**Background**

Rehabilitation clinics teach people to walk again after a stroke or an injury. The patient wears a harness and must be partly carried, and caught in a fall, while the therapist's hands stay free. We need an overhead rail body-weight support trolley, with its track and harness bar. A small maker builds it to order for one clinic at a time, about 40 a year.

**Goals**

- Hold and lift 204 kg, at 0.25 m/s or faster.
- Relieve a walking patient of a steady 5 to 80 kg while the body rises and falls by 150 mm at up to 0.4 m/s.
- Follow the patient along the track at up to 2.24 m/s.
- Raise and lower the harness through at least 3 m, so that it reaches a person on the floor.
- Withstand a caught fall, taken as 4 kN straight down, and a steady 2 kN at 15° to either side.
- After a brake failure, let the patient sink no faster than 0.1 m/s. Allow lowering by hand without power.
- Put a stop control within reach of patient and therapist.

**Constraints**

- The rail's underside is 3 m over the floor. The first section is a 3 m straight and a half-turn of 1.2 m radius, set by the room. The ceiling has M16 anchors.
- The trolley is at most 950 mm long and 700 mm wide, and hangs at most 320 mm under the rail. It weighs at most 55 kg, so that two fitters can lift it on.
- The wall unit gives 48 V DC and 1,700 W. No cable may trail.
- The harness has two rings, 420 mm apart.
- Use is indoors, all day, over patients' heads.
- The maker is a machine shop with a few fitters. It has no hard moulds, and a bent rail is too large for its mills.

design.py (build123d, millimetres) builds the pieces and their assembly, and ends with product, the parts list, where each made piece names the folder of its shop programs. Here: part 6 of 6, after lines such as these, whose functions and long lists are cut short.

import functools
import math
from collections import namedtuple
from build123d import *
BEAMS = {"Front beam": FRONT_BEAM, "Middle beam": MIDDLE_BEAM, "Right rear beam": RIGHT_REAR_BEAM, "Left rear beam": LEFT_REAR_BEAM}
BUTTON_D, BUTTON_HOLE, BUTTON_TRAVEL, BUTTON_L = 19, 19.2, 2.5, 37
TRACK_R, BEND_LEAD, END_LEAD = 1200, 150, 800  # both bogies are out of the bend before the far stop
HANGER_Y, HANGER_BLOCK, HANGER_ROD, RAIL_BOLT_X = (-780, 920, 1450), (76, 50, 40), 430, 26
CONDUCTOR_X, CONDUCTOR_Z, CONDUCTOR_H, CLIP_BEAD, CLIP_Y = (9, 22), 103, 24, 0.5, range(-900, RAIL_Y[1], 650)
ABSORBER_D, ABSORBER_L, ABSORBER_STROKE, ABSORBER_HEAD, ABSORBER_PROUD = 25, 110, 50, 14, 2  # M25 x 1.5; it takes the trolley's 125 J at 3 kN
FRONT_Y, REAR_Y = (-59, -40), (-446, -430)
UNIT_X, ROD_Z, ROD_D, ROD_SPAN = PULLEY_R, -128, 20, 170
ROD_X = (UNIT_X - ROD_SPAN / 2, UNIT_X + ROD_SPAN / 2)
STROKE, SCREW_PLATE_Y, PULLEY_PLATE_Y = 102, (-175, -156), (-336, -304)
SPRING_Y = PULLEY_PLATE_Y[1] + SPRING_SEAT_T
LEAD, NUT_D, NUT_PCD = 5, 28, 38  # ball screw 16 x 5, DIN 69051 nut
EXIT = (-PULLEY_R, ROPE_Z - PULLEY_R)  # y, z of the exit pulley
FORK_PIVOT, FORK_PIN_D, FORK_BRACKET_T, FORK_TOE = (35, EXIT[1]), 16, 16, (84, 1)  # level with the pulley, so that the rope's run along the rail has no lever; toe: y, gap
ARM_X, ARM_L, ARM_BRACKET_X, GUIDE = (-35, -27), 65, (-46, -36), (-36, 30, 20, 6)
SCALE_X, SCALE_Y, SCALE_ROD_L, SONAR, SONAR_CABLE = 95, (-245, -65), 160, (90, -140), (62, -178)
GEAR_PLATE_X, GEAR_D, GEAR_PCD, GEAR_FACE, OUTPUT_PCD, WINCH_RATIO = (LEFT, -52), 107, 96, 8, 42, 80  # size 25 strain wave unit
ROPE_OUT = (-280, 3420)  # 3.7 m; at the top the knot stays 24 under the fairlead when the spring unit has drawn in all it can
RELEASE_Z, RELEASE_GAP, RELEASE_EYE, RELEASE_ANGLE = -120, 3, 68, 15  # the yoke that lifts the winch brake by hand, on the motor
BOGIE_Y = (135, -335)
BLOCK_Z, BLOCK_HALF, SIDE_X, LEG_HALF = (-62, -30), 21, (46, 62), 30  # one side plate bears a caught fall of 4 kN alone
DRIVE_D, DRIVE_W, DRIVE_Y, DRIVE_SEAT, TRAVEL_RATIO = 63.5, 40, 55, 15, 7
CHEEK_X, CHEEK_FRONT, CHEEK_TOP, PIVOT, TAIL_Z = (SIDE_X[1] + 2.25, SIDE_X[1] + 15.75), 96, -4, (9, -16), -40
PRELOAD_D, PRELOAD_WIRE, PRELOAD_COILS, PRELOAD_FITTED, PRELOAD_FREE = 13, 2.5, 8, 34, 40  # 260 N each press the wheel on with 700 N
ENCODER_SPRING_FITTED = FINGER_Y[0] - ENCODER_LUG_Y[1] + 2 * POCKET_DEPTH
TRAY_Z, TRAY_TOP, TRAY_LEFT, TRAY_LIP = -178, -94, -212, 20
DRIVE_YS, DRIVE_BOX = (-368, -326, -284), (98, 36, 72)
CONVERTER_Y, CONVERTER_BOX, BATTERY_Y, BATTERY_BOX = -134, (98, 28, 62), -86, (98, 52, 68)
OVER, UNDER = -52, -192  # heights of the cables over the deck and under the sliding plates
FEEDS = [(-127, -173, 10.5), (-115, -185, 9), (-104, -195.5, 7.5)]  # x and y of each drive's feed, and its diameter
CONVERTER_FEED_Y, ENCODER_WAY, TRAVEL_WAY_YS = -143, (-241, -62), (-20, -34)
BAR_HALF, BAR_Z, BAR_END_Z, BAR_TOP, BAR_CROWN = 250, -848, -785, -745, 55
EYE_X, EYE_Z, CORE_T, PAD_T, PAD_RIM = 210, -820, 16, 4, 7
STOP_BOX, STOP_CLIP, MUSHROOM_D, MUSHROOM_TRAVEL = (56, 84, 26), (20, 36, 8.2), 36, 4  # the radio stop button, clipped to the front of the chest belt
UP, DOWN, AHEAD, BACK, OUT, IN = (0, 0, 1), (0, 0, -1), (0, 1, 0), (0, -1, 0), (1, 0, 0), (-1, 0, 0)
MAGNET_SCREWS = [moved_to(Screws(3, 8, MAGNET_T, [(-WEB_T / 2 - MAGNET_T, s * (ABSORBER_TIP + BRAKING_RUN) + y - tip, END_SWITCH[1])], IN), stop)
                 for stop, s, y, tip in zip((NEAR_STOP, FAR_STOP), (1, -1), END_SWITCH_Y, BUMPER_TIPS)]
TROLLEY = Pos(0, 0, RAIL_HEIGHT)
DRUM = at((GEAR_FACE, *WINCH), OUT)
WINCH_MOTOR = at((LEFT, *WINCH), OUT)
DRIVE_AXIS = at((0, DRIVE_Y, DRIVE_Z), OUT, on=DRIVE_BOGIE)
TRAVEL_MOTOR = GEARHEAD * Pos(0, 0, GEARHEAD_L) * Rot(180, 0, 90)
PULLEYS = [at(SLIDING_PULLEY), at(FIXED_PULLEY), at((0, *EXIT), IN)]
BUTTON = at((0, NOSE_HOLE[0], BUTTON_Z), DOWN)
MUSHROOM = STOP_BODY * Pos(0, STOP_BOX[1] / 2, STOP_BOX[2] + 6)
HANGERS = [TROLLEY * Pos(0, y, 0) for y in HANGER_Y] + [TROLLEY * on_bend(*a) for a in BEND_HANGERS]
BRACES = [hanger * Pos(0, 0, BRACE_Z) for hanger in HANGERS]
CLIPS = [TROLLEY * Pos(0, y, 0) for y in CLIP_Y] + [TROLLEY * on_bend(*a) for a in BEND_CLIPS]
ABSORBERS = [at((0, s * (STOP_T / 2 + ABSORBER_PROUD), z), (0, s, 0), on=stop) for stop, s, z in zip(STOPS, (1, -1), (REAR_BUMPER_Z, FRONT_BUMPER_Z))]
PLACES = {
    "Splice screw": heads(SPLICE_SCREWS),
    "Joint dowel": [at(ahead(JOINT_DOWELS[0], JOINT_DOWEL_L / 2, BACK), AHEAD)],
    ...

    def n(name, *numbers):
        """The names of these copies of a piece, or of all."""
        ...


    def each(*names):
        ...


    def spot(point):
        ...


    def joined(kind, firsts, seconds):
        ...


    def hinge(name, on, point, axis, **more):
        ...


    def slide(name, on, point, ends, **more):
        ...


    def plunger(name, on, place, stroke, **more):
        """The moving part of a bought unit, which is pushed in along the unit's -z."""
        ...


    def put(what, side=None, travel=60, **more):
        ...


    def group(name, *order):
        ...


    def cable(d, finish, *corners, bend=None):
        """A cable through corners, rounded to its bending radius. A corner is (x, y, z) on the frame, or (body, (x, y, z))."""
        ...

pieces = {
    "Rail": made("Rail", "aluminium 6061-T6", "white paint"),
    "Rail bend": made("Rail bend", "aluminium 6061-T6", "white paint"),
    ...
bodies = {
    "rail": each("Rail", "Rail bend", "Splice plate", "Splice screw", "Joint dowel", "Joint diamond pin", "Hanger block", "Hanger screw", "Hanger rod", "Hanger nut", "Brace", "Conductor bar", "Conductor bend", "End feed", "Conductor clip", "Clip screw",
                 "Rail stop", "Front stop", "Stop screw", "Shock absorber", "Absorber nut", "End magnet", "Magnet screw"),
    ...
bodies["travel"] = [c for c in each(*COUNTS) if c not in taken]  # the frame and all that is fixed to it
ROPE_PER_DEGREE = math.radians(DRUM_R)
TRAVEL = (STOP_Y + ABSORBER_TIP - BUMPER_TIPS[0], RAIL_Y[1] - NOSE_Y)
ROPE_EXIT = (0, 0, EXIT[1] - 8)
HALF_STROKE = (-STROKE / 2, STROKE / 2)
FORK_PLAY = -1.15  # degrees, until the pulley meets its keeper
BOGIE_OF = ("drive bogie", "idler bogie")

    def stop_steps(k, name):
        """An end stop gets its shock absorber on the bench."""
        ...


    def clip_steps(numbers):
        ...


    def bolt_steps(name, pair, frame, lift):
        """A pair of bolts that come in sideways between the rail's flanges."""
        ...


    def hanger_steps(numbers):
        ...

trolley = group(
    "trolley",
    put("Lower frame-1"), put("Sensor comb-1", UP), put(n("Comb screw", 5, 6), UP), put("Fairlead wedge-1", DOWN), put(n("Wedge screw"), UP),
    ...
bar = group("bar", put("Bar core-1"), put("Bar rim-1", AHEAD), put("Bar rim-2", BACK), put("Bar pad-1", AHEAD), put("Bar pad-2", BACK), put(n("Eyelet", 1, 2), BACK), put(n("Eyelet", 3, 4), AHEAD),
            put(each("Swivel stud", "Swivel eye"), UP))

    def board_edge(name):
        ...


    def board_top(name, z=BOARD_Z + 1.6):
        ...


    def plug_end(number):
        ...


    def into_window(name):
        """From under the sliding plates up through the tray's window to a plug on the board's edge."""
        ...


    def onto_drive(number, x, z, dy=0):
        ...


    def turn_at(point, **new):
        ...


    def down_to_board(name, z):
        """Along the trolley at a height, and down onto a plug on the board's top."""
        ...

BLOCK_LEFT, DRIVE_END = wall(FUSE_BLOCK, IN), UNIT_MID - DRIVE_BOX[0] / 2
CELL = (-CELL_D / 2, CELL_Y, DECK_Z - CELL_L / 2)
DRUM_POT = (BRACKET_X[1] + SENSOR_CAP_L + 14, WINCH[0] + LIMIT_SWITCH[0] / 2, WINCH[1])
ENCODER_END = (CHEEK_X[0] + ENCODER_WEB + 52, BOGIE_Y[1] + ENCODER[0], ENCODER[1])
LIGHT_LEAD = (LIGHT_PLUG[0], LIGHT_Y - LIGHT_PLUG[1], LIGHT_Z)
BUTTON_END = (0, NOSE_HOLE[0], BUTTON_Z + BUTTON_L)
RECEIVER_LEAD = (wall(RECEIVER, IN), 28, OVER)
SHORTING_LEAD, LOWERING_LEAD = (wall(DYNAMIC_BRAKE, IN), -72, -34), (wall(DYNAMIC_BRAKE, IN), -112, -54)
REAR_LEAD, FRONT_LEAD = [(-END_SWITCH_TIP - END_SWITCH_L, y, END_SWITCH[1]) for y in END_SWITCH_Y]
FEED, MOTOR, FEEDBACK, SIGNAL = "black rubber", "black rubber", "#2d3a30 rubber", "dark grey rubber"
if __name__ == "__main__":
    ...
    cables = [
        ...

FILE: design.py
        cable(4, SIGNAL, LOWERING_LEAD, turn_at(LOWERING_LEAD, x=-88), (-88, -146, -76), turn_at(board_top("winch brake", -76), x=-88), *down_to_board("winch brake", -76)),
        *[cable(d, FEED, (BLOCK_LEFT, y, OVER), (x, y, OVER), *onto_drive(k, x, OVER, 10)) for k, (x, y, d) in enumerate(FEEDS)],
        cable(6, FEED, (BLOCK_LEFT, CONVERTER_FEED_Y, OVER), (-104, CONVERTER_FEED_Y, OVER), (-104, CONVERTER_FEED_Y, TRAY_Z + CONVERTER_BOX[2])),
        cable(5, SIGNAL, turn_at(board_top("contactors", OVER), x=BLOCK_LEFT), board_top("contactors", OVER), board_top("contactors")),
        *[cable(5, FEED, turn_at(board_top(name, TRAY_Z + box[2]), y=y), turn_at(board_top(name, -90), y=y), board_top(name, -90), board_top(name))
          for name, box, y in (("converter", CONVERTER_BOX, CONVERTER_Y + 6), ("battery", BATTERY_BOX, BATTERY_Y))],
        *[cable(d, finish, plug_end(k), turn_at(plug_end(k), x=x), *onto_drive(0, x, z, dy)) for k, d, finish, x, z, dy in ((1, 14, MOTOR, -104, -58, 4), (2, 7, FEEDBACK, -122, -69, -6))],
        *[cable(d, finish, plug_end(k), turn_at(plug_end(k), y=y), turn_at(plug_end(k), x=x, y=y), (x, -70, -66), *onto_drive(1, x, -66))
          for k, d, finish, x, y in ((4, 12, MOTOR, -146, 48), (3, 7, FEEDBACK, -158, 60))],
        *[cable(d, finish, ("rocker", plug_end(k)), ("rocker", turn_at(plug_end(k), x=138)), turn_at(plug_end(k), x=150, y=y), turn_at(plug_end(k), x=x, y=y), *onto_drive(2, x, plug_end(k)[2]))
          for k, d, finish, x, y in ((5, 10, MOTOR, -171, TRAVEL_WAY_YS[0]), (6, 7, FEEDBACK, -185, TRAVEL_WAY_YS[1]))],
        cable(5, SIGNAL, board_top("drives"), board_top("drives", -125), turn_at(board_top("drives", -125), x=-210), (-210, DRIVE_YS[2] + 3, -125), (DRIVE_END, DRIVE_YS[2] + 3, -125)),
        *[cable(5, SIGNAL, (DRIVE_END, a - 4, -140), (-210, a - 4, -140), (-210, b + 4, -140), (DRIVE_END, b + 4, -140)) for a, b in zip(DRIVE_YS[1:], DRIVE_YS)],
        cable(4, SIGNAL, CELL, turn_at(CELL, x=-83, z=-91), (-83, -130, -91), *down_to_board("load cell", -91)),
        cable(5, SIGNAL, BUTTON_END, turn_at(BUTTON_END, z=-92), turn_at(BUTTON_END, x=-110, z=-92), turn_at(board_top("button", -92), y=150), *down_to_board("button", -92)),
        cable(5, SIGNAL, RECEIVER_LEAD, turn_at(RECEIVER_LEAD, x=-108), (-108, -20, -76), (-108, -50, -95), turn_at(board_top("receiver", -95), y=-100), *down_to_board("receiver", -95)),
        cable(4, SIGNAL, ("drive bogie", FRONT_LEAD), ("drive bogie", turn_at(board_top("front switch", FRONT_LEAD[2]), y=FRONT_LEAD[1])), turn_at(board_top("front switch", -62), y=100), *down_to_board("front switch", -62)),
        cable(4, SIGNAL, ("idler bogie", REAR_LEAD), ("idler bogie", turn_at(REAR_LEAD, x=-104)), (-104, -345, -10), (-84, -300, -88), *down_to_board("rear switch", -88)),
        cable(4, SIGNAL, (SONAR[0], FRONT_Y[0] + 56, SONAR[1]), (SONAR[0], 12, SONAR[1]), (SONAR[0], 12, SONAR_CABLE[1]), (SONAR_CABLE[0], -14, SONAR_CABLE[1]), (SONAR_CABLE[0], -75, SONAR_CABLE[1]),
              turn_at(board_edge("ultrasonic"), x=SONAR_CABLE[0], z=UNDER), *into_window("ultrasonic")),
        cable(4, SIGNAL, ("screw plate", (SCALE_X - 15, -222, -165)), ("screw plate", (60, -222, -165)), (60, -330, -178), (0, -330, -178), turn_at(board_edge("linear encoder"), x=0, z=-178),
              turn_at(board_edge("linear encoder"), x=-56), board_edge("linear encoder")),
        cable(4, SIGNAL, DRUM_POT, turn_at(DRUM_POT, y=-468), (249, -454, -122), (249, -424, -122), (215, -390, -165), turn_at(board_edge("drum"), x=170, z=UNDER), *into_window("drum")),
        cable(4, SIGNAL, (ARM_BRACKET_X[0] - 14, 0, EXIT[1]), (-83, 0, EXIT[1]), turn_at(board_top("arm", EXIT[1]), x=-83, y=-146), *down_to_board("arm", EXIT[1])),
        cable(4, SIGNAL, ("encoder arm", ENCODER_END), ("encoder arm", turn_at(ENCODER_END, x=146)), (150, -300, ENCODER_WAY[1]), (150, *ENCODER_WAY),
              (-80, *ENCODER_WAY), *down_to_board("travel encoder", ENCODER_WAY[1])),
        cable(4, SIGNAL, LIGHT_LEAD, turn_at(LIGHT_LEAD, z=UNDER), turn_at(board_edge("light"), x=0, z=UNDER), *into_window("light")),
    ]

    product = {
        "name": "Overhead rail body-weight support trolley",
        "yearly": 40,
        "pieces": pieces,
        "bodies": bodies,
        "joins": [
            *[["Conductor bar-1" if k < len(CLIP_Y) else "Conductor bend-1", clip, "snap"] for k, clip in enumerate(n("Conductor clip")[:-1])],  # the last clip is slid on over the bar's straight end
            *joined("press", n("Deck dowel"), ["Rod post-1", "Motor plate-1", "Winch plate-1", "Winch plate-1", "Fork bracket-1", "Fork bracket-1"]), ["Drum dowel-1", "Drum hub-1", "press"], *joined("press", n("Joint dowel"), ["Rail-1"]),
            ["Fork bearing cup-1", "Fork bracket-1", "press"], ["Fork pin-1", "Exit fork-1", "press"], *joined("press", n("Fairlead pin"), ["Fairlead-1"]),
            *joined("press", n("Wheel axle"), n("Side plate")), *joined("press", n("Swivel post"), ["Deck-1"]), *joined("press", n("Swivel bush"), n("Bogie block")), *joined("press", n("Pivot bush"), ["Motor cheek-1", "Bearing cheek-1", "Encoder plate-1"]),
            *joined("glue", n("Ball bush"), n("Bush carrier") + n("Bush housing") * 2), *joined("glue", n("Bush housing"), ["Pulley plate-1"]), *joined("glue", n("Bush carrier"), ["Screw plate-1"]),  # retaining compound
            *joined("glue", n("Exit sleeve"), ["Pulley bearing inner ring-3"]), ["Joint diamond pin-1", "Rail-1", "glue"],  # retaining compound
            *joined("press", n("Side dowel"), n("Bogie block")), ["Stop button body-1", "Harness-1", "clamp"],
            *joined("press", each("Stroke buffer", "Rear buffer"), n("Guide rod") * 2), *joined("glue", n("Stop ring"), n("Bush carrier")), ["Grommet-1", "Electronics tray-1", "snap"],
            *joined("rests", n("Thrust bearing housing washer"), n("Bogie block")),
            ["End feed-1", "Conductor bar-1", "press"],  # pushed on; its own screw clamps then grip the copper
            *joined("press", n("Pulley bearing outer ring"), n("Pulley")), ["Drum bearing inner ring-1", "Drum end-1", "press"],
            ["Drive bearing outer ring-1", "Bearing cheek-1", "press"], ["Drive bearing inner ring-1", "Drive shaft-1", "press"],
            ["Coupling-1", "Ball screw-1", "clamp"], ["Coupling-1", "Screw motor rotor-1", "clamp"], ["Encoder wheel-1", "Travel encoder shaft-1", "clamp"],
            *joined("press", n("Beam nut"), [f"{name}-1" for name, beam in BEAMS.items() for _ in beam.sides] + ["Nose bracket-1"] * 2), *joined("press", each("Tray nut", "Board standoff"), ["Electronics tray-1"]),  # clinched
            *joined("snap", n("Wheel circlip"), n("Wheel axle")), ["Screw circlip-1", "Ball screw-1", "snap"], ["Drive circlip-1", "Drive shaft-1", "snap"], ["Exit circlip-1", "Exit pin-1", "snap"],
            *joined("glue", ["Belly cover-1"], each("Rope insert", "Rope bezel", "Gloss panel", "Right surround", "Left surround")), ["Light guide-1", "Gloss panel-1", "glue"], ["Badge-1", "Light guide-1", "glue"],
            *[[f"{side} {a}-1", f"{side} {b}-1", "glue"] for side in ("Right", "Left") for a, b in (("side cover", "surround"), ("pod", "side cover"), ("pod cap", "pod"))],
            ["Wound rope-1", "Drum-1", "linked"], ["Rope knot-1", "Swivel eye-1", "linked"],  # the turns, the run over the pulleys and the knot are one rope
            *joined("glue", each("Bar rim", "Bar pad"), ["Bar core-1"]), *joined("press", n("Eyelet"), ["Bar core-1"]),
            *joined("linked", n("Carabiner"), n("Eyelet", 1, 2)), *joined("linked", n("Harness ring"), n("Carabiner")),
        ],
        "joints": [
            slide("travel", "rail", (0, 0, 0), TRAVEL),
            *[hinge(name, "travel", spot((0, y, BLOCK_Z[0])), UP, range=[-20, 20]) for name, y in zip(BOGIE_OF, BOGIE_Y)],  # the rail steers them: 11 degrees in this bend
            *[hinge(f"thrust balls {k + 1}", BOGIE_OF[k], p.position, UP) for k, p in enumerate(PLACES["Thrust bearing"])],
            hinge("rocker", "drive bogie", spot((0, BOGIE_Y[0] + PIVOT[0], PIVOT[1])), OUT, range=[-2, 0]),
            hinge("drive wheel", "rocker", DRIVE_AXIS.position, OUT), hinge("travel rotor", "rocker", TRAVEL_MOTOR.position, OUT),
            hinge("encoder arm", "idler bogie", PLACES["Pivot bush"][2].position, OUT, range=[0, 2]),
            hinge("encoder wheel", "encoder arm", (PLACES["Encoder wheel"][0] * Pos(0, 0, 6)).position, OUT),
            *[hinge(f"load wheel {k + 1}", BOGIE_OF[k // 2], p.position, OUT) for k, p in enumerate(PLACES["Load wheel"])],
            *[hinge(f"guide roller {k + 1}", BOGIE_OF[k // 4], p.position, UP) for k, p in enumerate(PLACES["Guide roller"])],
            *[hinge(f"counter roller {k + 1}", BOGIE_OF[k // 2], p.position, OUT) for k, p in enumerate(PLACES["Counter roller"])],
            slide("screw plate", "travel", (UNIT_X, SCREW_PLATE_Y[0], ROD_Z), HALF_STROKE), hinge("ball screw", "travel", spot((UNIT_X, FRONT_Y[0], ROD_Z)), AHEAD),
            slide("pulley plate", "screw plate", (UNIT_X, PULLEY_PLATE_Y[1], ROD_Z), (0, STROKE / 2), holds_by="load"),  # it goes the whole stroke with the screw plate, and the rope's force draws it nearer
            hinge("sliding pulley", "pulley plate", PULLEYS[0].position, UP), hinge("fixed pulley", "travel", PULLEYS[1].position, UP),
            hinge("exit fork", "travel", spot((0, *FORK_PIVOT)), OUT, range=[FORK_PLAY, 0], holds_by="load"), hinge("exit pulley", "exit fork", PULLEYS[2].position, OUT),
            *[hinge(f"rope roller {k}", "travel", p.position, Plane(p).z_dir) for k, p in enumerate(PLACES["Rope roller"], 1)],
            hinge("rope arm", "travel", spot((0, 0, EXIT[1])), OUT, range=[-30, 30], holds_by="load"),
            hinge("winch", "travel", DRUM.position, IN, range=[round(v / ROPE_PER_DEGREE) for v in ROPE_OUT]), hinge("winch rotor", "travel", WINCH_MOTOR.position, IN),
            {"name": "rope", "type": "cord", "on": "travel", "moves": "rope", "at": spot(ROPE_EXIT), "axis": list(DOWN), "range": list(ROPE_OUT)},
            hinge("bar", "rope", spot((0, 0, BAR_TOP)), UP),
            *[plunger(f"absorber {k}", "rail", p, ABSORBER_STROKE, holds_by="load") for k, p in enumerate(ABSORBERS, 1)],
            plunger("lowering button", "travel", BUTTON, BUTTON_TRAVEL, holds_by="hand"), plunger("stop button", "bar", MUSHROOM, MUSHROOM_TRAVEL, holds_by=["Stop button body-1", "Stop button-1"]),
            hinge("brake release", "travel", (WINCH_MOTOR * Pos(0, 0, RELEASE_Z)).position, AHEAD, range=[0, RELEASE_ANGLE], holds_by="hand"),
        ],
        # Under static support the rope draws the bush housings onto the stop rings and the screw plate onto its buffers, so that screw and motor are unloaded.
        "stops": [
            {"joint": "travel", "at": TRAVEL[0], "between": ["Bumper-2", "Shock absorber rod-1"]},
            {"joint": "screw plate", "at": STROKE / 2, "between": ["Screw plate-1", "Stroke buffer-1"]}, {"joint": "screw plate", "at": -STROKE / 2, "between": ["Screw plate-1", "Pillar buffer-1"]},
            {"joint": "pulley plate", "at": STROKE / 2, "between": ["Bush housing-1", "Stop ring-1"]}, {"joint": "pulley plate", "at": 0, "between": ["Pulley plate-1", "Slide tie nut-1"]},
            {"joint": "rocker", "at": 0, "between": ["Drive wheel-1", "Rail-1"]}, {"joint": "encoder arm", "at": 0, "between": ["Encoder wheel-1", "Rail-1"]},
            {"joint": "exit fork", "at": 0, "between": ["Cell bolt-1", "Load cell-1"]}, {"joint": "exit fork", "at": FORK_PLAY, "between": ["Pulley-3", "Fork bracket-1"]},
        ],
        "couples": [
            {"follows": "drive wheel", "drive": "travel", "between": ["Drive wheel-1", "Rail-1"], "friction": True},
            {"follows": "travel rotor", "drive": "drive wheel", "ratio": TRAVEL_RATIO, "between": ["Gearhead input-1", "Gearhead output-1"], "unit": True},
            {"follows": "encoder wheel", "drive": "travel", "between": ["Encoder wheel-1", "Rail-1"], "friction": True},
            *[{"follows": f"load wheel {k}", "drive": "travel", "between": [f"Load wheel-{k}", "Rail-1"], "friction": True} for k in range(1, 5)],
            {"follows": "ball screw", "drive": "screw plate", "ratio": -360 / LEAD, "between": ["Ball screw-1", "Ball nut-1"], "unit": True},
            {"follows": "winch rotor", "drive": "winch", "ratio": -WINCH_RATIO, "between": ["Wave generator-1", "Gear output-1"], "unit": True},
            {"follows": "rope", "drive": "winch", "ratio": ROPE_PER_DEGREE, "drum": "Wound rope-1"},  # the pulley plate also pays out twice its stroke
        ],
        "springs": [
            *[{"copy": f"Main spring-{k}", "from": ["pulley plate", spot((x, SPRING_Y, ROD_Z))], "to": ["screw plate", spot((x, SCREW_PLATE_Y[0], ROD_Z))]} for k, x in enumerate(ROD_X, 1)],
            *[{"copy": f"Preload spring-{k}", "from": ["rocker", list(p.position)], "to": ["drive bogie", list(p.position + Vector(0, 0, PRELOAD_FITTED))]} for k, p in enumerate(PLACES["Preload spring"], 1)],
            *[{"copy": "Encoder spring-1", "from": ["idler bogie", list(p.position)], "to": ["encoder arm", list(p.position + Vector(0, ENCODER_SPRING_FITTED, 0))]} for p in PLACES["Encoder spring"]],
        ],
        "drives": [
            {"joint": "travel", "by": ["Travel motor-1", "Travel motor rotor-1"], "rated": 115, "peak": 330, "speed": 2240, "brake": True},  # 0.55 N m x 7 x 0.95 on a 63.5 wheel, which slips at 390 N; the brake stops it in 0.41 m
            {"joint": "winch", "by": ["Winch motor-1", "Winch motor rotor-1"], "rated": 110, "peak": 178, "speed": 375, "brake": True},  # 1.9 N m x 80 x 0.73: 2.2 kN at 0.32 m/s; the brake holds 320 N m
            {"joint": "screw plate", "by": ["Screw motor-1", "Screw motor rotor-1"], "rated": 2150, "peak": 6000, "speed": 250, "brake": True},
        ],
        "tools": [{"on": "Bar core-1", "at": spot((0, 0, EYE_Z)), "payload_kg": 204}],
        "carries": [{"on": n("Carabiner"), "newtons": 2000}],
        "cables": cables,
        "order": [
            put("Rail-1"), put(each("Joint dowel", "Joint diamond pin"), AHEAD), *hanger_steps(range(len(HANGER_Y))), *clip_steps(range(len(CLIP_Y))),
            group("bend", put("Rail bend-1"), put("Splice plate-1", UP), *bolt_steps("Splice screw", 1, TROLLEY, -30), *hanger_steps(range(len(HANGER_Y), len(HANGERS))),
                  *clip_steps(range(len(CLIP_Y), len(CLIPS) - 1)), put("Conductor bend-1", BACK, 2200), put(n("Conductor clip")[-1], BACK, END_LEAD), put(n("Clip screw")[-1], IN)),
            put("@bend", AHEAD), *bolt_steps("Splice screw", 0, TROLLEY, -30), put("Conductor bar-1", OUT), put(n("Hanger rod"), UP),
            put(n("Hanger nut")[:len(HANGERS)], UP, 450), put(n("Hanger nut")[len(HANGERS):-len(BRACES)], UP, 400), put(n("Brace"), UP, 450), put(n("Hanger nut")[-len(BRACES):], UP, 400),
            trolley, put("@trolley", BACK, 1500), put("End feed-1", BACK), *stop_steps(1, "Rail stop"), *stop_steps(2, "Front stop"),
            *[put(n(name, k), screws.side) for k, screws in enumerate(MAGNET_SCREWS, 1) for name in ("End magnet", "Magnet screw")],
            bar, put("@bar", DOWN), put("Rope knot-1", in_place="tied"), put(each("Harness", "Harness ring"), DOWN), put(n("Carabiner"), in_place="opened"),
            put(each("Stop button body", "Stop button"), UP, 100),
        ],
        "show": [
            {"light": True, "move": {"winch": -300, "bar": 30}, "seconds": 1.4}, {"move": {"winch": -120}, "seconds": 0.8},
            {"move": {"travel": 700, "screw plate": 40, "pulley plate": 20, "rope arm": -6, "bar": 0}, "seconds": 1.2},
            {"move": {"travel": 1400, "screw plate": -40, "rope arm": 0, "winch": 0}, "seconds": 1.2},
            {"move": {"travel": 0, "screw plate": 0, "pulley plate": 0}, "seconds": 1.6},
        ],
        "stands": False,
        "mounted": each("Hanger rod", "Brace"),
        "spec": {"grams": 112600, "volts": 48, "watts": 1700},
    }
